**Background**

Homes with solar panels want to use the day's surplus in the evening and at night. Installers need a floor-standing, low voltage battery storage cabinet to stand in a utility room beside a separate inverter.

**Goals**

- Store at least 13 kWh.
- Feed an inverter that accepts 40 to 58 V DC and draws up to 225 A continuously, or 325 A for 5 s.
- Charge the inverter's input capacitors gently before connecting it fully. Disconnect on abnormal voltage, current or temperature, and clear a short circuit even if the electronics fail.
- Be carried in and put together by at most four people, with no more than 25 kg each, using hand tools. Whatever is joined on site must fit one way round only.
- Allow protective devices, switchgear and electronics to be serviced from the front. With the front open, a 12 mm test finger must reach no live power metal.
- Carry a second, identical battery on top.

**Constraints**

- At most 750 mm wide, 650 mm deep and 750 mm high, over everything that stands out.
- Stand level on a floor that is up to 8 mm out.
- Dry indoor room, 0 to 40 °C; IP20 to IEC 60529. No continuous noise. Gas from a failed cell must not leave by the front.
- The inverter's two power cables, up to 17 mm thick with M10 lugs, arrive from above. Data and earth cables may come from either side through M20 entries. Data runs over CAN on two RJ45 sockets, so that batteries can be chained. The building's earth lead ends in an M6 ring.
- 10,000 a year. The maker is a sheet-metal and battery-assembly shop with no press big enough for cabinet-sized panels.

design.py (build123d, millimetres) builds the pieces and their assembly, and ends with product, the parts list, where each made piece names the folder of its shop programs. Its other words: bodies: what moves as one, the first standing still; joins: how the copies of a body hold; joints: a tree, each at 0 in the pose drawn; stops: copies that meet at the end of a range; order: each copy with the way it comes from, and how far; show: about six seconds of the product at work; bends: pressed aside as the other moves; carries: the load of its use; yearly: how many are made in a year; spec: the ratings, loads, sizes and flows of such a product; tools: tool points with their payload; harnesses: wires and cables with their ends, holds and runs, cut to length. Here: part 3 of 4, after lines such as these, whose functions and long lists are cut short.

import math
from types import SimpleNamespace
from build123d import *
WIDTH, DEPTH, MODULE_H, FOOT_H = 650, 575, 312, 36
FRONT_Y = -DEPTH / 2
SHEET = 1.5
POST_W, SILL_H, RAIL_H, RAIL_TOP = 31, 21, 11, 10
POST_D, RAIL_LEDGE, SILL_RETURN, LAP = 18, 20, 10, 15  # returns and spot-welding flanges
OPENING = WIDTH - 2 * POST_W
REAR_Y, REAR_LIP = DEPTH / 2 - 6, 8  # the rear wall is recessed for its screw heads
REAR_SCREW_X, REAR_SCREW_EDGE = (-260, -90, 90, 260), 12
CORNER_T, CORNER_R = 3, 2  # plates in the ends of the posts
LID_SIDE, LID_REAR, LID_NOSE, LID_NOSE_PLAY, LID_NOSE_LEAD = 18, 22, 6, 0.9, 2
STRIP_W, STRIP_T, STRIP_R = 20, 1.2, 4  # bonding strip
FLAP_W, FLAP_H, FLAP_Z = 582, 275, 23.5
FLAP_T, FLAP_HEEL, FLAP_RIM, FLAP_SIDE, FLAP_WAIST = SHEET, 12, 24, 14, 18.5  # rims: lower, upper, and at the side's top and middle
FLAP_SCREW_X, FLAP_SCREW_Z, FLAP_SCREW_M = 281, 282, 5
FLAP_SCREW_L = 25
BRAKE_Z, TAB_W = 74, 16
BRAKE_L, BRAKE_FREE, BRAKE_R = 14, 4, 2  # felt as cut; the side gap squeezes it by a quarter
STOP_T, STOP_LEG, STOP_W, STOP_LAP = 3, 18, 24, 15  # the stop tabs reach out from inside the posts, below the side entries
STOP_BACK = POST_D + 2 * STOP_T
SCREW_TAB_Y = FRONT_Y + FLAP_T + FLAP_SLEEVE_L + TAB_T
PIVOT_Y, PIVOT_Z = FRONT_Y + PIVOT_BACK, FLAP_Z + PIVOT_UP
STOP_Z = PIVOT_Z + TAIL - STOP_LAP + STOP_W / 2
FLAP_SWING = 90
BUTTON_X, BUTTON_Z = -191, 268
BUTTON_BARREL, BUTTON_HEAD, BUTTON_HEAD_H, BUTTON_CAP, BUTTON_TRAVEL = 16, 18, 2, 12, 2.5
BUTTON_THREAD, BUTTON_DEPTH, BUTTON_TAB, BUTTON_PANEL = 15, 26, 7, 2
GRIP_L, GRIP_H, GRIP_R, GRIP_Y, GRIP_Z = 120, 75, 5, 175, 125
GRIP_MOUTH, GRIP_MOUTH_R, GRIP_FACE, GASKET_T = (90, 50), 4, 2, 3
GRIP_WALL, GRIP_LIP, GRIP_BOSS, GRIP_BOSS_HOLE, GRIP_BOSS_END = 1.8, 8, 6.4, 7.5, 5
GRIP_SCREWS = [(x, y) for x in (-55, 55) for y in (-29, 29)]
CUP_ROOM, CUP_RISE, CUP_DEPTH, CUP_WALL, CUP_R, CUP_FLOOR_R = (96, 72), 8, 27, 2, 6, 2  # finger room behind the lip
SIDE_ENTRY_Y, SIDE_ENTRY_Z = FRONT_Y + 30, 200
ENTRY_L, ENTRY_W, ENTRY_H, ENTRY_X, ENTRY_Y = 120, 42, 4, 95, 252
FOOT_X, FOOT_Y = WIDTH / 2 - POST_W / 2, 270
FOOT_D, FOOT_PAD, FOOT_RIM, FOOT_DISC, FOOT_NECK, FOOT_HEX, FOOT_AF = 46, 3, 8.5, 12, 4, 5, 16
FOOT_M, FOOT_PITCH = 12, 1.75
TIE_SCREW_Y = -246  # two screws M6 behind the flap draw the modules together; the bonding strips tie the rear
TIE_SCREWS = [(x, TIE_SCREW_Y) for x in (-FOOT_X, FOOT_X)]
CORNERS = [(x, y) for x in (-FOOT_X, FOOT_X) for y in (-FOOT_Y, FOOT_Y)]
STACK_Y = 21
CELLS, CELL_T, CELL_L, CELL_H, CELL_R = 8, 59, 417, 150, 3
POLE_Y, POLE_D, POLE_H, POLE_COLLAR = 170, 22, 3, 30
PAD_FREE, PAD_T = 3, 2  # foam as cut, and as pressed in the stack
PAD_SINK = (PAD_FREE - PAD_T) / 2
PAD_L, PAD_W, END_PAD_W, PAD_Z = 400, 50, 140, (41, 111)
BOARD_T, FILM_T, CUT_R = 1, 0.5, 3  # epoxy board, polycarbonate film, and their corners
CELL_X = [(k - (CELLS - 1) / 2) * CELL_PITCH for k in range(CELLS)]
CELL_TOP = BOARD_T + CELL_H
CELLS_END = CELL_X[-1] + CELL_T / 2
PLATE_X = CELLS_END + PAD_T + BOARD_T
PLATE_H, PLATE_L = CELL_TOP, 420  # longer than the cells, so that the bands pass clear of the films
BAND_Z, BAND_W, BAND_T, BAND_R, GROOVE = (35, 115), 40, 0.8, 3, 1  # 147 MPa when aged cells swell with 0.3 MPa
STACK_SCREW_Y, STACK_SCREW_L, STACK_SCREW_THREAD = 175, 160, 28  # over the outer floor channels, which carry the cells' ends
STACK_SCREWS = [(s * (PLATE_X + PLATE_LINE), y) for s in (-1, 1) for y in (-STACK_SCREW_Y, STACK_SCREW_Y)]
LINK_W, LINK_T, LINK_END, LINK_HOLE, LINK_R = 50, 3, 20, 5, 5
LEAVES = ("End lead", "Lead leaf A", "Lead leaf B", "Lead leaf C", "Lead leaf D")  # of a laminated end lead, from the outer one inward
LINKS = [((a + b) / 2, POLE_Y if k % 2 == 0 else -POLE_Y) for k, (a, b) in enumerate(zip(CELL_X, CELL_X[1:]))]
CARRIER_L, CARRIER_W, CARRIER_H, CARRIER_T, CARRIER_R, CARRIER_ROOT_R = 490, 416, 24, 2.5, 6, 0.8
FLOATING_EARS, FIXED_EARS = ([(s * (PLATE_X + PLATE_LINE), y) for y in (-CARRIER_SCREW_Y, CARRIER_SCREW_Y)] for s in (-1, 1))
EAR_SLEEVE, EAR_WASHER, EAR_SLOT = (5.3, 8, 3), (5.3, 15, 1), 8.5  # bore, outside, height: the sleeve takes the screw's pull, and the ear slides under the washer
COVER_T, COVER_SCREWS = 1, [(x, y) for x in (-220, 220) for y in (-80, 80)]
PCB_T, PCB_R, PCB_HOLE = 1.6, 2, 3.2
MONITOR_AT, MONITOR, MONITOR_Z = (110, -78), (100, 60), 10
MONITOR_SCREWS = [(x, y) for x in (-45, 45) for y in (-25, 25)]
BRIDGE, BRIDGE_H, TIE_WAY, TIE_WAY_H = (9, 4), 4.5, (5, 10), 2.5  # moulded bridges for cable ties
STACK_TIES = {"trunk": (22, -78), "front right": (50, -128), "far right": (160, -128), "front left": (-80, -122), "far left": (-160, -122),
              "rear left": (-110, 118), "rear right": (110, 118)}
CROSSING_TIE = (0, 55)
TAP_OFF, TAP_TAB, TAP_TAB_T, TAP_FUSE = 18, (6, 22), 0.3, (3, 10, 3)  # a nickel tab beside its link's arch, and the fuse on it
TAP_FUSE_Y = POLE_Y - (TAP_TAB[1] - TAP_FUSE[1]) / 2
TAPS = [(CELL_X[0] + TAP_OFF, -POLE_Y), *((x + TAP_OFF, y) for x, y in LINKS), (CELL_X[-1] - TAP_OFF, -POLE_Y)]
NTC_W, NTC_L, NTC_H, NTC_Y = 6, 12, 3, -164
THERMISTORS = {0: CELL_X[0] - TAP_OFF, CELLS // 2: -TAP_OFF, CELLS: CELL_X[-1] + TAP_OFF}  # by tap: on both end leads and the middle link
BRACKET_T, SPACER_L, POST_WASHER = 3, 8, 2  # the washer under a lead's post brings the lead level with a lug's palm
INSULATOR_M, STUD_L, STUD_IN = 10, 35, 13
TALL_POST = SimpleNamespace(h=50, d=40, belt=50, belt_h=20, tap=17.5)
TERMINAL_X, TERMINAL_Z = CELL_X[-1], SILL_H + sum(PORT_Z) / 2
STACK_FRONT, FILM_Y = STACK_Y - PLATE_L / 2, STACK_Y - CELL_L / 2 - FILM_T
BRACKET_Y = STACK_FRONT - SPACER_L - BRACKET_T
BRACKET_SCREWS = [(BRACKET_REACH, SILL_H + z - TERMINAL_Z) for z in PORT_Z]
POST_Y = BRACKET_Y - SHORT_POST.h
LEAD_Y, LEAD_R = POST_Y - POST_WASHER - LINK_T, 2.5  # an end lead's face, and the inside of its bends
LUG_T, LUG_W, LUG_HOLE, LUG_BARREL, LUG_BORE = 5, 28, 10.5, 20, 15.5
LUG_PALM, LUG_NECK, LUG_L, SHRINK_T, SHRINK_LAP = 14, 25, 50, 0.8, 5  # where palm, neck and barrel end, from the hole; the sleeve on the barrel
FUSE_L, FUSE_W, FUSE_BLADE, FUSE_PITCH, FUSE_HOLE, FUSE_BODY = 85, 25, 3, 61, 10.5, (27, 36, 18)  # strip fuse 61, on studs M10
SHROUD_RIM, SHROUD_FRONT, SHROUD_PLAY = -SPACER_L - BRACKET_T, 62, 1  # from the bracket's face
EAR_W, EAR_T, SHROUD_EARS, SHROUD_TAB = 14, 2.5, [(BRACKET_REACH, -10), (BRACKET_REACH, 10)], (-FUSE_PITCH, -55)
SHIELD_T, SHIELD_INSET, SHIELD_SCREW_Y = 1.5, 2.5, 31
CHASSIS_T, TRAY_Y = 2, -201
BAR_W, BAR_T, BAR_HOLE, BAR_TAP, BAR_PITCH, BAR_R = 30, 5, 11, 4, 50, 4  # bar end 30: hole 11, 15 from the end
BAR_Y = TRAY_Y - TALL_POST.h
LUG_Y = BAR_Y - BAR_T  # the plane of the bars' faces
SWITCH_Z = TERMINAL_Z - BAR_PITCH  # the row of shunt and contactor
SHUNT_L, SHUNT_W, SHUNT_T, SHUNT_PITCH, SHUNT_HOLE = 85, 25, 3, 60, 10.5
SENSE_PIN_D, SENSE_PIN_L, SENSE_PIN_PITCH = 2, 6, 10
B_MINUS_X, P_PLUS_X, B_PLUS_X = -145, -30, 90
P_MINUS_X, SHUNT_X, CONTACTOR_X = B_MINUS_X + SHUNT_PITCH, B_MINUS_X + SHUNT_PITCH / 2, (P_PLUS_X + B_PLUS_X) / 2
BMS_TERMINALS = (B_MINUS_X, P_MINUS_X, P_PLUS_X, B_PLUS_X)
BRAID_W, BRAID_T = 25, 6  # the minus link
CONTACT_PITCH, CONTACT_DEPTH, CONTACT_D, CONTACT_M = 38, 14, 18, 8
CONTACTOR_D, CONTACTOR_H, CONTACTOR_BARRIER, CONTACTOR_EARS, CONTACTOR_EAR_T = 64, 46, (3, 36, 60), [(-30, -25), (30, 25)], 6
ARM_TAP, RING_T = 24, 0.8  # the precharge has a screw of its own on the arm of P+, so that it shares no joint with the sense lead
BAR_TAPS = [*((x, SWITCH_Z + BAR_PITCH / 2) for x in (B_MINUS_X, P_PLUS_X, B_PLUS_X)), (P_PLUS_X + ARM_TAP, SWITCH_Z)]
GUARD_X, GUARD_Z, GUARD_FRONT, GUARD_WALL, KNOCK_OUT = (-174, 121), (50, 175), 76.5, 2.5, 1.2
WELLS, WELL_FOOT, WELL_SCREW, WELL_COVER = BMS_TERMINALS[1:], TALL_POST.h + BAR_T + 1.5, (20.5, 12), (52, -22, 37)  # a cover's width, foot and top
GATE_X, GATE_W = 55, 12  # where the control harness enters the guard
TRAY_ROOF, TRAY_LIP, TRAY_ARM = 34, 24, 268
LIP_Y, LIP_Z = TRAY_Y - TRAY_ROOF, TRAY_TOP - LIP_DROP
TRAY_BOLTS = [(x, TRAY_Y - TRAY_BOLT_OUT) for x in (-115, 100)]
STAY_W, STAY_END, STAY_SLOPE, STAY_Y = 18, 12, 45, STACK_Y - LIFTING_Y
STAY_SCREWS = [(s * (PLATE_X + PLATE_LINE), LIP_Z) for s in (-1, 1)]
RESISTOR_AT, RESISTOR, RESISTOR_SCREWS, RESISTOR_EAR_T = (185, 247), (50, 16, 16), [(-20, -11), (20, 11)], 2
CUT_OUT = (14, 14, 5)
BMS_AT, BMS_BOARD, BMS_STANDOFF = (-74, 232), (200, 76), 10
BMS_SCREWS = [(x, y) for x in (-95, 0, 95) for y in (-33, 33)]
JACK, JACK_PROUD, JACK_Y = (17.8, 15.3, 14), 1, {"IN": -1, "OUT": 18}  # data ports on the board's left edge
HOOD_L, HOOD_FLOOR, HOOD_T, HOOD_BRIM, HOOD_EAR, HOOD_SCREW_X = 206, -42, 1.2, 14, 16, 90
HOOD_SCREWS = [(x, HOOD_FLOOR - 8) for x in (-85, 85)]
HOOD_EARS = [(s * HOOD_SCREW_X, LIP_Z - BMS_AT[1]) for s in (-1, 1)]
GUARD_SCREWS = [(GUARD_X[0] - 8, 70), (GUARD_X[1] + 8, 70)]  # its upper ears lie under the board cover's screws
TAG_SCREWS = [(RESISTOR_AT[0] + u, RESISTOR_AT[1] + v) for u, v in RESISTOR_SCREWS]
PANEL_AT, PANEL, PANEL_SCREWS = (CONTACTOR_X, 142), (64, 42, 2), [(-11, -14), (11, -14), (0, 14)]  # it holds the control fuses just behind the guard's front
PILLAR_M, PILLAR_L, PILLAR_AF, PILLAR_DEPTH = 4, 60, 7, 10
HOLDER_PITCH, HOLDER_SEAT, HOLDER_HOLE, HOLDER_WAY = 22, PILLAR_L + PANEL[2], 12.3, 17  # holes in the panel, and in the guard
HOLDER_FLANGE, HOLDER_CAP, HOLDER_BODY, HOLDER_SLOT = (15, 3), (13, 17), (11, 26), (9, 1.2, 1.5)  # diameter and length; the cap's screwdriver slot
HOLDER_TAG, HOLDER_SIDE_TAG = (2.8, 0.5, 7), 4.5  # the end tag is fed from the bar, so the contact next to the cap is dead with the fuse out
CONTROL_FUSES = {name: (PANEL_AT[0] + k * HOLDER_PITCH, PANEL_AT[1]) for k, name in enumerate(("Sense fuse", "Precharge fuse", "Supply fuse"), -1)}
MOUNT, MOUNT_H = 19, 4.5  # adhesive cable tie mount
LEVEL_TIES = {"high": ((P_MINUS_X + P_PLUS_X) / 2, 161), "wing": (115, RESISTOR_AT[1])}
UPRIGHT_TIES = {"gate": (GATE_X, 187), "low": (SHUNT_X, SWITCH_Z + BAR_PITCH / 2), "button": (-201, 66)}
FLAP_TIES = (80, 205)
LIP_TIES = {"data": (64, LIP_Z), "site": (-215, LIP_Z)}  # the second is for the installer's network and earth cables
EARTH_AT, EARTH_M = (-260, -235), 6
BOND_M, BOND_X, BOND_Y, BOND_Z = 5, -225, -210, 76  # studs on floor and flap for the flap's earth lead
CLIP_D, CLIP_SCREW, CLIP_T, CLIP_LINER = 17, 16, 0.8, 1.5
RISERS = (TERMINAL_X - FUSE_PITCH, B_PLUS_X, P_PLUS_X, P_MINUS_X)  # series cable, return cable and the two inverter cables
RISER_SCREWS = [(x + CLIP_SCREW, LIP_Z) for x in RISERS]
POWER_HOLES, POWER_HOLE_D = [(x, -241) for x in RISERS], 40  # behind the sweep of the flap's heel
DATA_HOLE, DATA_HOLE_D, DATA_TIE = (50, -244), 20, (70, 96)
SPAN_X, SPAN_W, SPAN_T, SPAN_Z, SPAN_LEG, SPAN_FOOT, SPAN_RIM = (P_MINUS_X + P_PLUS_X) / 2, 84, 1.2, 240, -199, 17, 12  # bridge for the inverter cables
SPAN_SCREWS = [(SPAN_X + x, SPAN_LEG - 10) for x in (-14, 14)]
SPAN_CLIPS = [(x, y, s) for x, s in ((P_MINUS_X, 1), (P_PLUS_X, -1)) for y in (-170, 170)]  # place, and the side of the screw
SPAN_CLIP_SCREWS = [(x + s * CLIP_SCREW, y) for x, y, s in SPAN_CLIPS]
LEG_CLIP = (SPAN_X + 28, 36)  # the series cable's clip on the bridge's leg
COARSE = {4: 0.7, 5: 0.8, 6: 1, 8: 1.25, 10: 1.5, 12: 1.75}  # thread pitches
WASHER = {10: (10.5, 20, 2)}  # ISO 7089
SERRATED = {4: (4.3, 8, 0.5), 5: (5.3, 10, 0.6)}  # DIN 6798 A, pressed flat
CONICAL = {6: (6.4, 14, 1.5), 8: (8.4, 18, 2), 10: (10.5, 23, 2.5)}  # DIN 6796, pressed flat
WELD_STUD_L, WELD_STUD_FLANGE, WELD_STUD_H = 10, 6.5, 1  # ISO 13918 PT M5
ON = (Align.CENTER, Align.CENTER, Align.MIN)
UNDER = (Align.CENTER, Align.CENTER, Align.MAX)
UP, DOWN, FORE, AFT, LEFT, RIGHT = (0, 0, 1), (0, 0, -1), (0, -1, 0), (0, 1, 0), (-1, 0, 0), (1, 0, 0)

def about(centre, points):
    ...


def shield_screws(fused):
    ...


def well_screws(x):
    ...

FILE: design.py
def make_cap_screw(m, length):
    head, key = {6: (10, 5)}[m]
    with BuildPart() as screw:
        Cylinder(m / 2, length, align=UNDER)
        chamfer(screw.edges().sort_by(Axis.Z)[0], 0.6)
        Cylinder(head / 2, m, align=ON)
        with BuildSketch(Plane.XY.offset(m)):
            RegularPolygon(key / 2, 6, major_radius=False)
        extrude(amount=-0.55 * m, mode=Mode.SUBTRACT)
    return screw.part


# ================================================================ places, joins and order of assembly
LOWER, UPPER = FOOT_H, FOOT_H + MODULE_H
# Clinch nuts, studs and standoffs are joined by "press": their shanks have no interference, the sheet flows into an undercut
# Inserts are joined by "press" too: they are set hot, and the plastic flows into their knurls.
# Pads, insulators and tie mounts that are joined by "glue" are self-adhesive.
PLACES, JOINS = {}, []


def lay(name, points, up=UP, along=None):
    """Places copies of a piece, its z along up and its x along the other way, and gives their names."""
    along = along or ((0, up[0], 0) if up[0] else RIGHT)
    places = PLACES.setdefault(name, [])
    places += [Plane(p, along, up).location for p in points]
    return [f"{name}-{k + 1}" for k in range(len(places) - len(points), len(places))]


def one(name, point, up=UP, along=None):
    return lay(name, [point], up, along)[0]


def join(copies, other, how):
    JOINS.extend([copy, other, how] for copy in copies)
    return copies


def put(copies, way=None, travel=30):
    step = {"put": [copies] if isinstance(copies, str) else copies}
    return {**step, "from": way, "travel": travel} if way else step


def group(name, steps):
    return {"group": name, "steps": steps}


def level(points, z):
    return [(x, y, z) for x, y in points]


def upright(points, y, z0):
    """Points seen from the front, on the plane y of the module at z0."""
    return [(x, y, z0 + z) for x, z in points]


def lay_screws(m, length, points, up, travel=30):
    """Pan head screws on serrated washers, which lock them and bite through paint."""
    heads = [Vector(point) + Vector(up) * SERRATED[m][2] for point in points]
    return [put(lay(f"Lock washer M{m}", points, up), up, travel), put(lay(f"Screw M{m}x{length}", heads, up), up, travel)]


def lay_housing(tier, z0):
    """All clinch nuts and studs are pressed into the bare, loose sheets. These are welded and coated, and then take brake pads, grommets and grips."""
    under, deck = z0 + SILL_H - SHEET, z0 + SILL_H
    floor = one(f"{tier} floor", (0, 0, z0))
    nuts = join(lay("Weld nut M8", level(about((0, STACK_Y), STACK_SCREWS), under), DOWN), floor, "weld")  # projection welds
    channels = join(lay("Floor channel", [(0, STACK_Y + s * STACK_SCREW_Y, z0 + SHEET) for s in (-1, 0, 1)]), floor, "weld")  # spot welds
    rear = one("Rear wall", (0, REAR_Y, z0))
    rail = one("Top rail", (0, FRONT_Y, z0 + MODULE_H))
    join([rear], floor, "weld")
    stud = one("Stud M5", (BOND_X, BOND_Y, under))
    nuts += join(lay("Tie sleeve", level(TIE_SCREWS, under), DOWN), floor, "weld")  # under the tie screws, tack-welded
    if z0 == UPPER:  # nuts for the cable bridge
        clinched = lay("Clinch nut M5", level(SPAN_SCREWS, under), DOWN)
    else:  # the earth stud, and nuts for the tray
        clinched = lay("Earth stud", level([EARTH_AT], under)) + lay("Clinch nut M6", level(TRAY_BOLTS, under), DOWN)
    welding, fitting, walls = [put(floor), put(join([stud, *clinched], floor, "press"), DOWN, 40), put(nuts, DOWN), put(channels, DOWN)], [], []
    for s, side in ((-1, "left"), (1, "right")):
        out, inward = (s, 0, 0), (-s, 0, 0)
        wall = one(f"{side.capitalize()} wall", (s * WIDTH / 2, 0, z0))
        walls.append(wall)
        join([floor, *channels, rear, rail], wall, "weld")  # spot welds; TIG at sill and rail, ground flush
        corners, tops = [], []
        for end in (-1, 1):
            x, y, inset = s * FOOT_X, end * FOOT_Y, SHEET + CORNER_T / 2
            low, high = join(lay("Corner plate", [(x, y, z0 + z) for z in (inset, MODULE_H - inset)], (0, 0, -s * end), inward), wall, "weld")
            tops.append(high)
            nut = join(lay("Weld nut M12", [(x, y, z0 + SHEET + CORNER_T)], UP, AFT), low, "weld")
            way = [(0, -40 * end, 0), (-50 * s, 0, 0)]
            corners += [group(low.lower(), [put(low), put(nut, UP)]), {"put": [f"@{low.lower()}"], "path": way},
                        {"put": [high], "path": [(0, 0, -10), *way]}]
        tabs = [one("Stop tab", (s * (OPENING / 2 + SHEET + STOP_T), FRONT_Y + STOP_BACK, z0 + STOP_Z), (0, 0, s), inward),
                one("Screw tab", (s * OPENING / 2, SCREW_TAB_Y, z0 + FLAP_SCREW_Z), (0, 0, s), inward)]
        join(tabs, wall, "weld")
        name, pressing = f"{tier} {side} side".lower(), [put(wall)]
        tie_nut = join(lay("Clinch nut M6", [(s * FOOT_X, TIE_SCREW_Y, z0 + MODULE_H - SHEET)], DOWN), wall, "press")
        pressing.append({"put": tie_nut, "path": [(0, 0, -5), (-s * POST_W, 0, 0)]})
        tab_nut = join(lay("Clinch nut M5", [(s * FLAP_SCREW_X, SCREW_TAB_Y, z0 + FLAP_SCREW_Z)], AFT), tabs[1], "press")
        screw_tab = [group(tabs[1].lower(), [put(tabs[1]), put(tab_nut, AFT)]), put(f"@{tabs[1].lower()}", inward)]
        welding += [group(name, [*pressing, *corners, put(tabs[0], AFT), *screw_tab]), put(f"@{name}", out, 60)]
        seats = [(s * WIDTH / 2, y, z0 + GRIP_Z) for y in (-GRIP_Y, GRIP_Y)]
        screws = [(x - s * (GRIP_BOSS_END + CUP_WALL), y + u, z + v) for x, y, z in seats for u, v in GRIP_SCREWS]
        fitting += [put(join(lay("Brake pad", [(s * OPENING / 2, FRONT_Y + POST_D - BRAKE_L / 2, z0 + BRAKE_Z)], inward), wall, "glue"), inward),
                    put(lay("Grip gasket", [(x + s * GASKET_T / 2, y, z) for x, y, z in seats], out), out),
                    put(lay("Grip frame", seats, out), out),
                    put(lay("Grip cup", [(x - s * SHEET, y, z) for x, y, z in seats], out), inward, 60),
                    put(lay("Tapping screw", screws, inward), inward, 60),
                    put(join(lay("Side grommet", [(s * WIDTH / 2, SIDE_ENTRY_Y, z0 + SIDE_ENTRY_Z)], out), wall, "snap"), out)]
        if z0 == UPPER:  # its lip catches under the front corner plate; taken out again when a second battery is set on top
            fitting.append(put(join(lay("Hole plug", [(s * FOOT_X, -FOOT_Y, z0 + MODULE_H)]), tops[0], "snap"), UP))
    rear_nuts = [(x, REAR_Y - SHEET, z0 + z) for x in REAR_SCREW_X for z in (REAR_SCREW_EDGE, MODULE_H - REAR_SCREW_EDGE)]
    back = group(f"{tier} back".lower(), [put(rear), put(join(lay("Clinch nut M5", rear_nuts, FORE), rear, "press"), FORE)])
    grommets = join(lay("Oblong grommet", [(x, ENTRY_Y, deck) for x in (-ENTRY_X, ENTRY_X)]), floor, "snap")
    steps = [*welding, back, put(f"@{back['group']}", AFT, 40), put(rail, UP), *fitting, put(grommets, UP, 320)]
    return SimpleNamespace(steps=steps, floor=floor, walls=walls, stud=stud)


def on_terminal(s, points):
    """Points about a stack's terminal, seen from the front. The left terminal, s = -1, is turned half round."""
    return [(s * (TERMINAL_X + u), TERMINAL_Z + s * v) for u, v in points]


def lay_terminal(name, s, fused, z0):
    """Bracket and posts go up behind the end lead; studs and shroud follow from the front."""
    def on(piece, points, y, up=FORE):
        return lay(piece, upright(on_terminal(s, points), y, z0), up, (s, 0, 0))

    kind, lead, outlet = "Fuse" if fused else "Terminal", [(0, 0)], [(-FUSE_PITCH, 0)] * fused
    ears, back, out = SHROUD_EARS + [SHROUD_TAB] * fused, BRACKET_Y + BRACKET_T, STUD_L - STUD_IN
    plate, box = on(f"{kind} bracket", lead, BRACKET_Y)[0], on(f"{kind} shroud", lead, BRACKET_Y)[0]
    posts = on("Terminal post", lead, BRACKET_Y - POST_WASHER) + on("Terminal post", outlet, BRACKET_Y)
    studs = on("Terminal stud", lead, POST_Y - POST_WASHER - out) + on("Terminal stud", outlet, POST_Y - out)
    inserts = on("Insert M4", shield_screws(fused), BRACKET_Y - SHROUD_FRONT)
    return [group(name, [put(plate), put(join(on("Clinch nut M4", ears, back, AFT), plate, "press"), AFT), put(on("Washer M10", lead, BRACKET_Y), FORE),
                         put(posts, FORE), put(on("Post screw", lead + outlet, back, AFT), AFT)]),
            put(f"@{name}", DOWN, 170), put(on("Spacer", BRACKET_SCREWS, STACK_FRONT), (s, 0, 0)), put(on("Cap screw M6", BRACKET_SCREWS, BRACKET_Y), FORE, 60),
            put(studs, FORE), group(box.lower(), [put(box), put(join(inserts, box, "press"), FORE)]), put(f"@{box.lower()}", FORE, 90),
            put(on("Screw M4x8", ears, BRACKET_Y - EAR_T), FORE, 70)]


def lay_stack(tier, z0, fused):
    """Eight cells, pressed and banded, with links, terminals and monitor. Minus is on the left; fused is the side of the fuse."""
    z = z0 + SILL_H
    top, middle = z + CELL_TOP, z + BOARD_T + CELL_H / 2
    centre = (0, STACK_Y)
    base = join(lay("Base insulator", [(0, STACK_Y, z)]), f"{tier} floor-1", "glue")
    cells = [one("Cell", (x, STACK_Y, z + BOARD_T), UP, LEFT if k % 2 else RIGHT) for k, x in enumerate(CELL_X)]
    steps, plates, films, leads = [put(cells[0])], [], [], []
    for x, before, cell in zip(CELL_X, cells, cells[1:]):
        pads = lay("Cell pad", [(x + CELL_T / 2 - PAD_SINK, STACK_Y, z + h) for h in PAD_Z], RIGHT)
        steps += [put(join(join(pads, before, "glue"), cell, "glue"), RIGHT), put(cell, RIGHT)]
    for s, cell in ((-1, cells[0]), (1, cells[-1])):
        out = (s, 0, 0)
        pad = join(lay("End pad", [(s * (CELLS_END - PAD_SINK), STACK_Y, middle)], out), cell, "glue")
        board = join(lay("End insulator", [(s * (CELLS_END + PAD_T), STACK_Y, middle)], out), pad[0], "glue")
        plates += join(lay("End plate", [(s * PLATE_X, STACK_Y, z)], UP, out), board[0], "glue")
        steps += [put(pad, out), put(board, out), put(plates[-1], out)]
    for out in (FORE, AFT):
        films += lay("Side insulator", [(0, STACK_Y + out[1] * CELL_L / 2, middle)], out)
        join(cells, films[-1], "glue")
        steps.append(put(films[-1], out))
    for h in BAND_Z:
        loop = lay("Steel band", [(0, STACK_Y, z + h)])
        for plate in plates:
            join(loop, plate, "tie")
        steps.append({"put": loop, "in_place": "wound"})
    carrier = one("Busbar carrier", (0, STACK_Y, top))
    links = lay("Cell link", level(about(centre, LINKS), top + POLE_H))
    for k, link in enumerate(links):
        join(cells[k:k + 2], link, "weld")  # laser welds, in a fixture
    steps.append(put(links, UP))
    for s, cell in ((-1, cells[0]), (1, cells[-1])):
        leaves = [one(leaf, (s * TERMINAL_X, STACK_Y - POLE_Y, top + POLE_H)) for leaf in reversed(LEAVES)]
        for under, leaf in zip([cell, *leaves], leaves):
            join([leaf], under, "weld")  # ultrasonic welds make both ends of the pack solid; the laser then welds one of them to the pole
        leads.append(leaves[-1])
        steps += [group(leads[-1].lower(), [put(leaves[0]), *(put(leaf, UP, 100) for leaf in leaves[1:])]), put(f"@{leads[-1].lower()}", UP, 100)]
    fixed, floating, sleeve_top = about(centre, FIXED_EARS), about(centre, FLOATING_EARS), top + EAR_SLEEVE[2]
    steps += [put(carrier, UP), put(lay("Ear sleeve", level(floating, top)), UP, 40), put(lay("Ear washer", level(floating, sleeve_top)), UP, 40),
              put(lay("Screw M5x14", level(floating, sleeve_top + EAR_WASHER[2]) + level(fixed, top + CARRIER_T)), UP, 40)]
    for s, sign in ((-1, "minus"), (1, "plus")):
        steps += lay_terminal(f"{tier} {sign} terminal".lower(), s, s == fused, z0)
    monitor = one("Monitor board", (MONITOR_AT[0], STACK_Y + MONITOR_AT[1], top + MONITOR_Z))
    screws = lay("Tapping screw", level(about(centre, about(MONITOR_AT, MONITOR_SCREWS)), top + MONITOR_Z + PCB_T))
    cover = one("Stack cover", (0, STACK_Y, top + CARRIER_H))
    face, tapped_bars = top + POLE_H + LINK_T, [leads[0], *links, leads[1]]
    tabs = lay("Tap tab", level(about(centre, TAPS), face))
    fuses = lay("Tap fuse", level(about(centre, [(x, math.copysign(TAP_FUSE_Y, y)) for x, y in TAPS]), face + TAP_TAB_T))
    for bar, tab, fuse in zip(tapped_bars, tabs, fuses):
        join([fuse], join([tab], bar, "weld")[0], "solder")  # the tab is laser-welded from above
    sensors = lay("Thermistor", [(x, STACK_Y + NTC_Y, face) for x in THERMISTORS.values()])
    for k, sensor in zip(THERMISTORS, sensors):
        join([sensor], tapped_bars[k], "glue")
    steps += [put(tabs, UP), put(fuses, UP), put(sensors, UP), put(monitor, UP), put(screws, UP), put(cover, UP),
              put(lay("Tapping screw", level(about(centre, COVER_SCREWS), top + CARRIER_H + COVER_T)), UP)]
    seats, name = about(centre, STACK_SCREWS), f"{tier} stack".lower()
    steps = [put(base, UP, 320), group(name, steps), put(f"@{name}", UP, 320),
             put(lay("Stack screw", level(seats, z + PLATE_H)), UP, 320)]
    return SimpleNamespace(steps=steps, fuses=fuses, leads=leads, monitor=monitor, carrier=carrier, sensors=sensors, films=films, wired=screws[-1], top=top)


def lay_bolts(name, m, points, y, z0):
    """Bolts or nuts with conical washers on live joints that face the front."""
    return [put(lay(f"Conical washer M{m}", upright(points, y, z0), FORE), FORE, 60),
            put(lay(name, upright(points, y - CONICAL[m][2], z0), FORE), FORE, 60)]


def lay_stays():
    """The stays take the place of the lower stack's front eye bolts."""
    top, feet, steps = LOWER + SILL_H + PLATE_H, [(x, STAY_Y) for x, z in STAY_SCREWS], []
    for stay, nut in zip(lay("Tray stay", level(feet, top)), lay("Clinch nut M5", upright(STAY_SCREWS, TRAY_Y + 2 * CHASSIS_T, LOWER), AFT)):
        steps += [group(stay.lower(), [put(stay), put(join([nut], stay, "press"), AFT)]), put(f"@{stay.lower()}", UP, 150)]
    return [*steps, put(lay("Conical washer M8", level(feet, top + CHASSIS_T)), UP),
            put(lay("Bolt M8x16", level(feet, top + CHASSIS_T + CONICAL[8][2])), UP)]

def lay_bms():
    """Tray with bars, shunt, contactor, precharge resistor, control fuses and board; then the minus link, the guard and the board's cover."""
    def on(name, points, y=TRAY_Y, up=FORE, along=None):
        return lay(name, upright(points, y, LOWER), up, along)

    back, board_y, switch = TRAY_Y + CHASSIS_T, TRAY_Y + CHASSIS_T - BMS_STANDOFF, (CONTACTOR_X, SWITCH_Z)
    hood, hood_ears, corners = (about(BMS_AT, points) for points in (HOOD_SCREWS, HOOD_EARS, BMS_SCREWS))
    terminals, seats = ([(x, z) for x in BMS_TERMINALS] for z in (TERMINAL_Z, SWITCH_Z))
    tray, resistor = on("BMS tray", [(0, 0)])[0], on("Precharge resistor", [RESISTOR_AT])[0]
    inserts = on("Clinch nut M5", about(switch, CONTACTOR_EARS), back, AFT) + on("Clinch nut M4", hood + GUARD_SCREWS, back, AFT)
    inserts += on("Clinch nut M3", TAG_SCREWS, back, AFT) + on("Standoff", corners, back)
    lip_nuts = on("Clinch nut M4", hood_ears, LIP_Y + CHASSIS_T, AFT) + on("Clinch nut M5", RISER_SCREWS, LIP_Y + CHASSIS_T, AFT)
    mounts = {name: on("Tie mount", [place], y, FORE, along)[0]
              for ties, y, along in ((LEVEL_TIES, TRAY_Y, RIGHT), (UPRIGHT_TIES, TRAY_Y, UP), (LIP_TIES, LIP_Y, UP)) for name, place in ties.items()}
    bars = on("Shunt bar", terminals[:2], BAR_Y, FORE, DOWN) + on("Contactor bar", terminals[2:3], BAR_Y, FORE, DOWN) + on("Contactor bar", terminals[3:], LUG_Y, AFT, DOWN)
    steps = [put(tray), put(join(inserts, tray, "press"), AFT),
             {"put": join(lip_nuts, tray, "press"), "path": [(0, 10, 0), (0, 0, -TRAY_LIP), (0, -60, 0)]},
             put(join(list(mounts.values()), tray, "glue"), FORE, 80),
             put(on("Insulator post", terminals + seats), FORE, 80), put(on("Post screw", terminals + seats, back, AFT), AFT),
             put(on("Contactor", [switch]), FORE, 80), *lay_screws(5, 12, upright(about(switch, CONTACTOR_EARS), TRAY_Y - CONTACTOR_EAR_T, LOWER), FORE, 90),
             put(resistor, FORE, 80), put(on("Screw M3x8", TAG_SCREWS, TRAY_Y - RESISTOR_EAR_T), FORE, 90),
             put(join(on("Thermal cut-out", [RESISTOR_AT], TRAY_Y - RESISTOR[2]), resistor, "glue"), FORE),  # bedded in heat-conducting silicone
             put(bars, FORE), put(on("Shunt", [(SHUNT_X, SWITCH_Z)], LUG_Y), FORE, 40),
             *lay_bolts("Bolt M10x25", 10, seats[:2], LUG_Y - SHUNT_T, LOWER),
             put(on("Washer M10", seats[2:] + terminals[1:3], LUG_Y), FORE),  # on P- and P+ the inverter's lugs take their place
             *lay_bolts("Bolt M10x25", 10, seats[2:] + terminals[1:3], LUG_Y - WASHER[10][2], LOWER),
             *lay_bolts("Bolt M8x20", 8, about(switch, [(s * CONTACT_PITCH / 2, 0) for s in (-1, 1)]), LUG_Y, LOWER),
             *lay_screws(BAR_TAP, 8, upright(BAR_TAPS, LUG_Y - RING_T, LOWER), FORE)]
    pillars, seat = about(PANEL_AT, PANEL_SCREWS), TRAY_Y - HOLDER_SEAT
    holders = [on(name, [place], seat)[0] for name, place in CONTROL_FUSES.items()]
    panel = group("fuse panel", [put(on("Fuse panel", [PANEL_AT], TRAY_Y - PILLAR_L)), put(holders, FORE, 50),
                                 put(on("Holder nut", CONTROL_FUSES.values(), TRAY_Y - PILLAR_L, AFT), AFT, 50)])
    steps += [put(on("Panel pillar", pillars), FORE, 80), *lay_screws(PILLAR_M, 8, upright(pillars, back, LOWER), AFT)]
    board, ports = on("BMS board", [BMS_AT], board_y)[0], about(BMS_AT, [(-BMS_BOARD[0] / 2 - JACK_PROUD, y) for y in JACK_Y.values()])
    jacks = join(on("Data socket", ports, board_y - PCB_T), board, "solder")
    steps += [group("bms board", [put(board), put(jacks, FORE)]), put("@bms board", FORE, 80),
              put(on("Screw M3x8", corners, board_y - PCB_T), FORE, 80),
              put(join(on("Terminator", ports[1:], board_y - PCB_T), jacks[1], "snap"), LEFT),
              panel, put("@fuse panel", FORE, 80), put(on("Screw M4x8", pillars, seat), FORE)]  # its tags are soldered before it goes onto the pillars
    feet, guard = LOWER + SILL_H + CHASSIS_T, on("Bar guard", [(0, 0)])[0]
    guard_inserts = on("Insert M4", [screw for x in WELLS for screw in well_screws(x)], TRAY_Y - GUARD_FRONT)
    steps = [*lay_stays(), group("bms", steps), {"put": ["@bms"], "path": [(0, 0, 3), (0, -120, 0)]},
             put(lay("Conical washer M6", level(TRAY_BOLTS, feet)), UP, 10), put(lay("Bolt M6x12", level(TRAY_BOLTS, feet + CONICAL[6][2])), UP, 20),
             *lay_screws(5, 8, upright(STAY_SCREWS, TRAY_Y, LOWER), FORE, 50),
             put(on("Minus link", [(-TERMINAL_X, TERMINAL_Z)], LEAD_Y), FORE, 50), *lay_bolts("Bolt M10x25", 10, terminals[:1], LUG_Y - BRAID_T, LOWER),
             *lay_bolts("Nut M10", 10, [(-TERMINAL_X, TERMINAL_Z)], LEAD_Y - BRAID_T, LOWER), *lay_shield(-1, False, LOWER),
             group("guard", [put(guard), put(join(guard_inserts, guard, "press"), FORE)]), put("@guard", FORE, 100),
             put(on("Board cover", [BMS_AT]), FORE, 100),
             put(on("Screw M4x8", GUARD_SCREWS, TRAY_Y - EAR_T) + on("Screw M4x8", hood, TRAY_Y - EAR_T - HOOD_T) + on("Screw M4x8", hood_ears, LIP_Y - HOOD_T), FORE, 100)]
    return SimpleNamespace(steps=steps, mounts=mounts, board=board, bars=bars)


def lay_shield(s, fused, z0):
    y = BRACKET_Y - SHROUD_FRONT
    return [put(one("Fuse shield" if fused else "Terminal shield", (s * TERMINAL_X, y, z0 + TERMINAL_Z), FORE, (s, 0, 0)), FORE),
            put(lay("Screw M4x8", upright(on_terminal(s, shield_screws(fused)), y - SHIELD_T, z0), FORE), FORE)]


BODIES, JOINTS, STOPS = {"frame": []}, [], []
FLAP_SCREW_TURNS = math.ceil(FLAP_SCREW_L / COARSE[FLAP_SCREW_M])
FOOT_IN, FOOT_TURNS, LOCK_TURNS = 620, 24, 2  # degrees in, and turns out


def lay_flap(tier, z0, fittings=(), carried=()):
    """A flap on its pivots, its earth lead's nuts, and the two screws that hold it shut. With these out, two springs throw its top out for the fingers."""
    name, heads = f"{tier} flap".lower(), {s: (s * FLAP_SCREW_X, FRONT_Y, z0 + FLAP_SCREW_Z) for s in (-1, 1)}
    panel = one(f"{tier} flap", (0, FRONT_Y, z0 + FLAP_Z))
    sleeves = join(lay("Flap sleeve", [(x, y + FLAP_T, z) for x, y, z in heads.values()], AFT), panel, "weld")  # tack welds
    springs = join(lay("Flap spring", [(x, y + FLAP_T, z) for x, y, z in heads.values()], AFT), panel, "glue")  # the first coil is set in adhesive
    stud = join(lay("Weld stud", [(BOND_X, FRONT_Y + FLAP_T, z0 + BOND_Z)], AFT), panel, "weld")[0]
    nuts = [one("Flange nut", (BOND_X, FRONT_Y + FLAP_T + WELD_STUD_H + RING_T, z0 + BOND_Z), AFT),
            one("Flange nut", (BOND_X, BOND_Y, z0 + SILL_H + RING_T))]
    steps = [group(name, [put(panel), put([*sleeves, stud], AFT), put(springs, AFT), *fittings, put(nuts[0], AFT)]),
             {"put": nuts[1:], "path": [(0, 0, 10), (0, -120, 0)]}, put(f"@{name}", FORE, 160)]
    BODIES[name], undone = [panel, *sleeves, *springs, stud, nuts[0], *carried], {}
    JOINTS.append({"name": name, "type": "hinge", "on": "frame", "moves": name, "at": (0, PIVOT_Y, z0 + PIVOT_Z), "axis": RIGHT,
                   "range": [0, FLAP_SWING], "after": undone, "holds_by": "hand"})  # the felt holds it only near shut, and slows it further down
    for s, side in ((-1, "left"), (1, "right")):
        inward, seat = (-s, 0, 0), (s * OPENING / 2, PIVOT_Y, z0 + PIVOT_Z)
        screw_way, nut_way = ([(0, 70, 0), (0, 0, MODULE_H)], (0, 0, 100)) if z0 == UPPER else ([(0, 0, 40), (0, -40, 0)], (0, -60, 0))
        steps += [put(one("Pivot spacer", seat, inward), FORE),  # hand and spanners reach screw and nut with the flap open
                  {"put": lay("Pivot screw", [seat], inward), "path": [(-15 * s, 0, 0), *screw_way]},
                  {"put": lay("Pivot nut", [(s * (OPENING / 2 + SHEET), *seat[1:])], (s, 0, 0)),
                   "path": [(9 * s, 0, 0), (0, 25, 0), (0, 0, 200), (-30 * s, 0, 0), nut_way]}]
        joint = f"{tier} {side} screw".lower()
        BODIES[joint] = lay("Flap screw", [heads[s]], FORE)
        undone[joint] = 360 * FLAP_SCREW_TURNS
        JOINTS.append({"name": joint, "type": "screw", "on": "frame", "moves": joint, "at": heads[s], "axis": FORE, "pitch": COARSE[FLAP_SCREW_M],
                       "range": [0, undone[joint]], "comes_out": True})  # free of its nut after ten turns, it is then drawn out
    first = 1 if z0 == LOWER else 3
    STOPS.extend([{"joint": name, "at": 0, "between": [sleeves[0], f"Screw tab-{first}"]},
                  {"joint": name, "at": FLAP_SWING, "between": [panel, f"Stop tab-{first}"]}])
    pressed = [[spring, f"Screw tab-{k}"] for k, spring in enumerate(springs, first)]
    return SimpleNamespace(steps=[*steps, put([BODIES[joint][0] for joint in undone], FORE)], undone=undone, stud=stud, pressed=pressed)


def lay_button():
    at = (BUTTON_X, FRONT_Y, LOWER + BUTTON_Z)
    body, cap = one("Button body", at, FORE), one("Button cap", at, FORE)
    nut = one("Button nut", (BUTTON_X, FRONT_Y + FLAP_T - BUTTON_PANEL, LOWER + BUTTON_Z), FORE)
    mounts = join(lay("Tie mount", upright([(BUTTON_X, z) for z in FLAP_TIES], FRONT_Y + FLAP_T, LOWER), AFT, UP), "Lower flap-1", "glue")
    BODIES["button"] = [cap]
    joint = {"name": "button", "type": "slide", "on": "lower flap", "moves": "button", "at": at, "axis": AFT, "range": [0, BUTTON_TRAVEL]}
    return SimpleNamespace(steps=[put([body, cap], FORE, 50), put([nut, *mounts], AFT, 60)], carried=[body, nut, *mounts], joint=joint, mounts=mounts)


def lay_feet():
    """Each foot turns in its weld nut once the lock nut is run back: it levels over 10 mm, and screws right out for stacking."""
    steps = []
    for k, (x, y) in enumerate(CORNERS, 1):
        foot, lock = f"foot {k}", f"lock nut {k}"
        disc = one("Foot disc", (x, y, FOOT_PAD))
        stem = join(lay("Foot stem", [(x, y, FOOT_PAD + FOOT_DISC)]), disc, "press")
        pad = join(lay("Foot pad", [(x, y, 0)]), disc, "glue")
        BODIES[foot], BODIES[lock] = [disc, *stem, *pad], lay("Lock nut", [(x, y, FOOT_H)], DOWN)
        thread = {"type": "screw", "at": (x, y, FOOT_H), "axis": DOWN, "pitch": FOOT_PITCH}
        JOINTS.extend([{"name": foot, "on": "frame", "moves": foot, **thread, "range": [-FOOT_IN, 360 * FOOT_TURNS],
                        "after": {lock: 360 * LOCK_TURNS}, "comes_out": True},
                       {"name": lock, "on": foot, "moves": lock, **thread, "range": [0, 360 * LOCK_TURNS]}])  # it ends at the thread's run-out
        steps += [group(foot, [put(disc), put(stem, UP), put(pad, DOWN), put(BODIES[lock], UP, 40)]), put(f"@{foot}", DOWN, 40)]
    return steps


def lay_lid():
    top = UPPER + MODULE_H
    lid = one("Lid", (0, 0, top))
    grommets = join(lay("Oblong grommet", [(x, ENTRY_Y, top) for x in (-ENTRY_X, ENTRY_X)]), lid, "snap")
    return [group("lid", [put(lid), put(grommets, UP)]), {"put": ["@lid"], "path": [(0, LID_NOSE + 1, 0), (0, 0, 40)]},
            *lay_screws(5, 8, [(x, REAR_Y + SHEET, top - REAR_SCREW_EDGE) for x in REAR_SCREW_X], AFT)]


def lay_earth():
    """Washer and nut on the paint-free earth stud M6."""
    deck = LOWER + SILL_H
    return [put(lay("Conical washer M6", level([EARTH_AT], deck)), UP), put(lay("Nut M6", level([EARTH_AT], deck + CONICAL[6][2])), UP)]


def lay_passages(floor):
    """Bridge and grommets for the cables through the upper module, and the pins that locate it."""
    deck, top, shoulder = UPPER + SILL_H, UPPER + SPAN_Z, UPPER + SHEET + CORNER_T
    bridge = one("Cable bridge", (0, 0, UPPER))
    nuts = [put(join(lay("Clinch nut M5", level(SPAN_CLIP_SCREWS, top - SPAN_T), DOWN), bridge, "press"), DOWN),
            put(join(lay("Clinch nut M5", upright(about((0, CLIP_SCREW), [LEG_CLIP]), SPAN_LEG + SPAN_T, UPPER), AFT), bridge, "press"), AFT)]
    clips = [one("Cable clip", (x, y, top), UP, (s, 0, 0)) for x, y, s in SPAN_CLIPS]
    grommets = join(lay("Power grommet", level(POWER_HOLES, deck)) + lay("Data grommet", level([DATA_HOLE], deck)), floor, "snap")
    pins = lay("Alignment pin", level(CORNERS[::2], shoulder)) + lay("Key pin", level(CORNERS[1::2], shoulder))
    return [group("bridge", [put(bridge), *nuts, put(clips, UP), *lay_screws(5, 8, level(SPAN_CLIP_SCREWS, top + 2 * CLIP_T), UP)]),
            {"put": ["@bridge"], "path": [(0, -15, 0), (0, 0, 320)]}, *lay_screws(5, 8, level(SPAN_SCREWS, deck + SPAN_T), UP, 320),
            put(grommets, UP), put(pins, DOWN)]


def lay_ties(z0):
    """Two tie screws, put in through the flap's opening."""
    ties = lay("Tie screw", level(TIE_SCREWS, z0 + SILL_H))
    return [{"put": [tie], "path": [(0, 0, 35), (way, 0, 0), (0, -80, 0)]} for tie, way in zip(ties, (POST_W, -POST_W))]


def lay_seam():
    """The upper module's tie screws, and the four bonding strips."""
    screws = [(x, REAR_Y + STRIP_T, UPPER + s * REAR_SCREW_EDGE) for x in REAR_SCREW_X for s in (-1, 1)]
    return [*lay_ties(UPPER),
            put(lay("Bonding strip", [(x, REAR_Y, UPPER) for x in REAR_SCREW_X], AFT), AFT), *lay_screws(5, 8, screws, AFT)]


def lay_lug(x, y, z0, way):
    lug = one("Cable lug", (x, y, z0 + TERMINAL_Z), FORE, way)
    sleeve = lay("Lug sleeve", [(PLACES["Cable lug"][-1] * Pos(LUG_NECK, 0, LUG_BARREL / 2)).position], way)
    return [group(lug.lower(), [put(lug), put(join(sleeve, lug, "glue"), way)]), put(f"@{lug.lower()}", FORE, 50)]


def lay_power():
    """With the modules stacked and both fuses still out, the two cables are threaded and bolted on. The fuses go in last, and close the string."""
    front = TRAY_Y - GUARD_FRONT
    steps = [*lay_lug(B_PLUS_X, LUG_Y, LOWER, UP), *lay_bolts("Bolt M10x25", 10, [(B_PLUS_X, TERMINAL_Z)], LUG_Y - LUG_T, LOWER),
             put(lay("Well cover", upright([(x, TERMINAL_Z) for x in WELLS], front, LOWER), FORE), FORE),
             put(lay("Screw M4x8", upright([screw for x in WELLS for screw in well_screws(x)], front - SHIELD_T, LOWER), FORE), FORE),
             *lay_lug(TERMINAL_X, LEAD_Y, UPPER, LEFT), *lay_bolts("Nut M10", 10, [(TERMINAL_X, TERMINAL_Z)], LEAD_Y - LUG_T, UPPER), *lay_shield(1, False, UPPER),
             *lay_lug(RISERS[0], POST_Y, LOWER, UP), *lay_lug(-RISERS[0], POST_Y, UPPER, DOWN)]
    clips = lay("Cable clip", upright([(x, LIP_Z) for x in RISERS], LIP_Y, LOWER), FORE) + lay("Cable clip", upright([LEG_CLIP], SPAN_LEG, UPPER), FORE, UP)
    screws = upright(RISER_SCREWS, LIP_Y - 2 * CLIP_T, LOWER) + upright(about((0, CLIP_SCREW), [LEG_CLIP]), SPAN_LEG - 2 * CLIP_T, UPPER)
    steps += [put(clips, FORE, 100), *lay_screws(5, 8, screws, FORE, 100)]
    for s, z0 in ((1, LOWER), (-1, UPPER)):
        steps += [put(lay("Fuse", upright(on_terminal(s, [(-FUSE_PITCH / 2, 0)]), LEAD_Y, z0), FORE), FORE, 60),
                  *lay_bolts("Nut M10", 10, on_terminal(s, [(0, 0), (-FUSE_PITCH, 0)]), LEAD_Y - FUSE_BLADE, z0), *lay_shield(s, True, z0)]
    return SimpleNamespace(steps=steps, clips=clips)


lower_housing, upper_housing = lay_housing("Lower", LOWER), lay_housing("Upper", UPPER)
lower_stack, upper_stack = lay_stack("Lower", LOWER, fused=1), lay_stack("Upper", UPPER, fused=-1)
bms, button, power = lay_bms(), lay_button(), lay_power()
data_mount = join(lay("Tie mount", upright([DATA_TIE], FILM_Y, UPPER), FORE, UP), upper_stack.films[0], "glue")[0]
lower_flap, upper_flap = lay_flap("Lower", LOWER, button.steps, button.carried), lay_flap("Upper", UPPER)
ORDER = [
    *lower_housing.steps,
    *lay_ties(LOWER), put(lay("Nut M6", level(TIE_SCREWS, LOWER), DOWN), DOWN),  # these screws wait here until the battery is set on another
    *lay_earth(), *lay_feet(), *lower_stack.steps, *bms.steps,
    group("upper module", [*upper_housing.steps, *upper_stack.steps, put(data_mount, FORE), *lay_passages(upper_housing.floor)]),
    put("@upper module", UP, 60),
    *lay_seam(), *power.steps,
    *lower_flap.steps, *upper_flap.steps,  # a flap that was hung at the works is folded down for the steps above
    *lay_lid(),
]

# ================================================================ wiring
# Supplies: 16 cells give 51.2 V, 250 A to P+ and P- through a 350 A fuse on each stack, the contactor and the shunt (bars and two 120 mm2 cables);
#   the B+ bar gives 51.2 V through the 4 A supply fuse to the BMS board (supply lead, control harness), which makes 12 V, 1 A, 5 V, 3.3 V
#   and an isolated 5 V for the data ports, and passes 50 V, 0.1 A to their pins 7 and 8; each stack gives 25.6 V, 0.1 A to its monitor board.
# Contactor coil, 12 V, 0.5 A, and shunt: the BMS board's two coil switches and its amplifier, by the control harness.
# Precharge, 2.3 A falling: the BMS board's transistor, the thermal cut-out, the 22 ohm resistor, the 1 A precharge fuse and the output lead to P+.
# Output voltage, 0.3 mA: from P+ by the sense lead and the 0.5 A sense fuse to the BMS board, so that an open precharge path or a short reads 0 V.
# Cell taps, each fused with 1 A at its link, and thermistors: the monitor boards, by the sense harnesses; monitors to BMS board by the two data cables.
# Button and its white and blue light: the BMS board, by the button lead over the lower flap's pivot.
# Earth: the stud M6 on the lower floor; four strips to the upper housing, a lead to each flap, serrated washers to the lid.
POWER_WIRE, PLUG_AXIS = "120 mm2 silicone", PCB_T + 4  # the cable bears the main fuses' 350 A


def ring(copy, m, x, z, out, **more):
    return {"on": copy, "by": f"ring M{m}", "at": (x, LUG_Y, z), "out": out, "row": FORE, **more}


def sense_harness(tier, stack):
    def at(x, y, height):
        return (x, STACK_Y + y, stack.top + height)

    face, lying = POLE_H + LINK_T, CARRIER_T + BRIDGE_H
    ends = {"plug": {"board": stack.monitor, "ref": "J1"}}
    for k, (copy, (x, y)) in enumerate(zip(stack.fuses, TAPS)):
        tip = at(x, math.copysign(TAP_FUSE_Y - TAP_FUSE[1] / 2, y), face + TAP_TAB_T + TAP_FUSE[2] / 2)
        ends[f"tap{k}"] = {"on": copy, "by": "solder", "at": tip, "out": FORE if y > 0 else AFT}
    for k, (copy, x) in enumerate(zip(stack.sensors, THERMISTORS.values()), 1):
        ends[f"ntc{k}"] = {"on": copy, "by": "lead", "at": at(x, NTC_Y + NTC_L / 2, face + NTC_H / 2), "out": AFT}
    holds = {name: {"tie": stack.carrier, "at": at(*place, lying + (3.5 if name == "trunk" else 1.5)), "along": RIGHT}
             for name, place in STACK_TIES.items()}
    holds["crossing"] = {"tie": stack.carrier, "at": at(*CROSSING_TIE, lying + 2.5), "along": AFT}
    holds["fork"] = {"at": at(0, 85, lying + 2.5), "along": AFT}
    runs = [["plug", 32, "trunk"], ["trunk", 85, "front right", 115, "far right", 55, "tap8"], ["far right", 90, "ntc3"], ["front right", 110, "tap6"],
            ["trunk", 95, "tap4"], ["trunk", 105, "ntc2"], ["trunk", 114, "front left", 82, "far left", 60, "tap0"], ["far left", 95, "ntc1"], ["front left", 50, "tap2"],
            {"via": ["trunk", 150, at(0, -36, lying + 2), "crossing"], "cover": "sleeve"}, ["crossing", 31, "fork"], ["fork", 90, "tap3"], ["fork", 120, "tap5"],
            ["fork", 125, "rear left", 80, "tap1"], ["fork", 125, "rear right", 115, "tap7"]]
    wires = [["GND", "plug.1", "tap0.1", "AWG22 black", 0.1]]
    wires += [[f"C{k}", f"plug.{k + 1}", f"tap{k}.1", f"AWG22 {'red' if k == CELLS else 'white'}", 0.1] for k in range(1, CELLS + 1)]
    wires += [[net, f"plug.{7 + 2 * k + pin}", f"ntc{k}.{pin}", "AWG26 yellow", 0.001] for k in (1, 2, 3) for pin, net in ((1, f"NTC{k}"), (2, "GND"))]
    return {"name": f"{tier} sense harness", "after": stack.wired, "ends": ends, "holds": holds, "runs": runs, "wires": wires}


def data_cables():
    """One twisted pair runs out to the lower monitor and one back from it; a third goes on to the upper monitor."""
    def cable(tier, stack, ref, after, run, kind, d, nets):
        cores = [[net, str(pin), str(pin), colour, 0.02] for pin, (net, colour) in enumerate(zip(nets, ("white", "brown", "green", "yellow")), 1)]
        return {"name": f"{tier} data cable", "after": stack.wired, "runs": [["monitor", *run, "bms"]],
                "ends": {"monitor": {"board": stack.monitor, "ref": "J2"},
                         "bms": {"board": bms.board, "ref": ref, "out": RIGHT, "after": after, "keyed": "labelled with its module, and wired one to one"}},
                "cables": [{"kind": f"{kind} twisted-pair cable", "d": d, "from": "monitor", "to": "bms", "cores": cores}]}

    def pair(port, link):
        return [f"{port}_{leg}>{link}_{leg}" for leg in "PN"]

    way_out = about((MONITOR_AT[0], STACK_Y), [(0, -POLE_Y), (0, -CARRIER_W / 2)])
    low, high = (level(way_out, stack.top + MONITOR_Z + PLUG_AXIS) for stack in (lower_stack, upper_stack))
    holds = {"stack": {"tie": data_mount, "at": (DATA_TIE[0], FILM_Y - MOUNT_H - 2, UPPER + DATA_TIE[1]), "along": UP, "after": data_mount},
             "lip": {"tie": bms.mounts["data"], "at": (LIP_TIES["data"][0], LIP_Y - MOUNT_H - 2, LOWER + LIP_Z), "along": UP, "after": "@upper module"}}
    descent = [200, *high, "stack", 175, (DATA_TIE[0], SPAN_LEG, UPPER + 40), (*DATA_HOLE, UPPER + SILL_H), "lip", 59]
    return [cable("Lower", lower_stack, "J2", "@bms", [200, *low], "4x0.14", 4.3, pair("DOWN", "LOWER") + pair("UP", "UPPER")),
            cable("Upper", upper_stack, "J3", "@upper module", descent, "2x0.14", 3.2, pair("DOWN", "UPPER")) | {"holds": holds}]


def on_tray(x, z, off):
    return (x, TRAY_Y - off, LOWER + z)


def tray_tie(name, off=MOUNT_H + 2):
    return {"tie": bms.mounts[name], "at": on_tray(*(LEVEL_TIES | UPRIGHT_TIES)[name], off), "along": RIGHT if name in LEVEL_TIES else UP}


def control_harness():
    def fuse_tag(name, fed=False):
        x, z = CONTROL_FUSES[name]
        tip = HOLDER_SEAT - HOLDER_BODY[1] - HOLDER_TAG[2]
        at, out = (on_tray(x, z - HOLDER_TAG[1] / 2, tip + 1), DOWN) if fed else (on_tray(x, z + HOLDER_SIDE_TAG, tip), AFT)
        return {"on": f"{name}-1", "by": "solder", "at": at, "out": out}

    def resistor_tag(side):
        x, z = RESISTOR_AT
        return {"on": "Precharge resistor-1", "by": "solder", "at": on_tray(x + side * (RESISTOR[0] / 2 + 7), z, RESISTOR[2] / 2 + 1), "out": FORE}

    def cut_out_lead(side):
        x, z = RESISTOR_AT
        return {"on": "Thermal cut-out-1", "by": "lead", "at": on_tray(x + side * CUT_OUT[0] / 4, z - CUT_OUT[1] / 2, RESISTOR[2] + CUT_OUT[2] / 2), "out": DOWN}

    def lead(name, start, way, stop, net, kind, amps):
        return {"name": name, "after": "@bms board", "ends": {"start": start, "stop": stop}, "runs": [["start", *way, "stop"]],
                "wires": [[net, "start.1", "stop.1", f"AWG20 {kind}", amps]]}

    minus, sense, battery, output = (ring(bms.bars[k], BAR_TAP, x, LOWER + z, out)
                                     for (k, out), (x, z) in zip(((0, RIGHT), (2, RIGHT), (3, LEFT), (2, UP)), BAR_TAPS))
    ends = {"plug": {"board": bms.board, "ref": "J1"}, "minus": minus,
            "shunt": {"on": "Shunt-1", "by": "solder", "at": (SHUNT_X, LUG_Y + SENSE_PIN_L, LOWER + SWITCH_Z), "out": AFT, "row": RIGHT, "pitch": SENSE_PIN_PITCH},
            "coil": {"on": "Contactor-1", "by": "lead", "at": on_tray(CONTACTOR_X, SWITCH_Z + CONTACTOR_D / 2, 38), "out": UP},
            "cut_out": cut_out_lead(-1), "resistor": resistor_tag(-1),
            "supply": fuse_tag("Supply fuse"), "output": fuse_tag("Precharge fuse"), "sense": fuse_tag("Sense fuse")}
    holds = {"fork": {"at": on_tray(GATE_X, 203, 9), "along": DOWN}, "inside": {"at": on_tray(GATE_X - 12, 164, 10), "along": LEFT},
             "gate": tray_tie("gate", MOUNT_H + 3), **{name: tray_tie(name) for name in ("wing", "high", "low")}}
    return [{"name": "Control harness", "after": "@bms board", "ends": ends, "holds": holds,
             "runs": [["plug", 26, "fork", 17, "gate", 29, "inside"], ["fork", 80, "wing", 50, "resistor"], ["wing", 80, "cut_out"],
                      ["inside", 75, "supply"], ["inside", 75, "output"], ["inside", 85, "sense"], ["inside", 72, on_tray(CONTACTOR_X + 8, PANEL_AT[1], 12), "coil"],
                      {"via": ["inside", 105, "high", 105, on_tray(SHUNT_X + 5, 155, 8), "low"], "cover": "twisted"},
                      {"via": ["low", 60, "shunt"], "cover": "twisted"}, ["low", 72, "minus"]],
             "wires": [["PRE", "plug.1", "cut_out.1", "AWG20 silicone orange", 0.1], ["BAT", "plug.2", "supply.1", "AWG20 red", 1],
                       ["GND", "plug.3", "minus.1", "AWG20 black", 1], ["PACK", "plug.4", "sense.1", "AWG20 brown", 0.01],
                       ["PRE_OUT", "resistor.1", "output.1", "AWG20 silicone orange", 0.1],
                       ["ISP", "plug.5", "shunt.2", "AWG22 yellow", 0.001], ["ISN", "plug.6", "shunt.1", "AWG22 white", 0.001],
                       ["COIL", "plug.7", "coil.2", "AWG22 blue", 0.5], ["COIL_PLUS", "plug.8", "coil.1", "AWG22 red", 0.5]]},
            lead("Supply lead", battery, [60], fuse_tag("Supply fuse", fed=True), "B+", "red", 1),
            lead("Output lead", output, [72, on_tray(CONTACTOR_X - 10, SWITCH_Z + CONTACTOR_D / 2, TALL_POST.h)], fuse_tag("Precharge fuse", fed=True), "P+", "orange", 0.1),
            lead("Sense lead", sense, [60], fuse_tag("Sense fuse", fed=True), "P+", "brown", 0.01),
            lead("Cut-out lead", cut_out_lead(1), [48], resistor_tag(1), "PRE_CUT", "silicone orange", 0.1)]
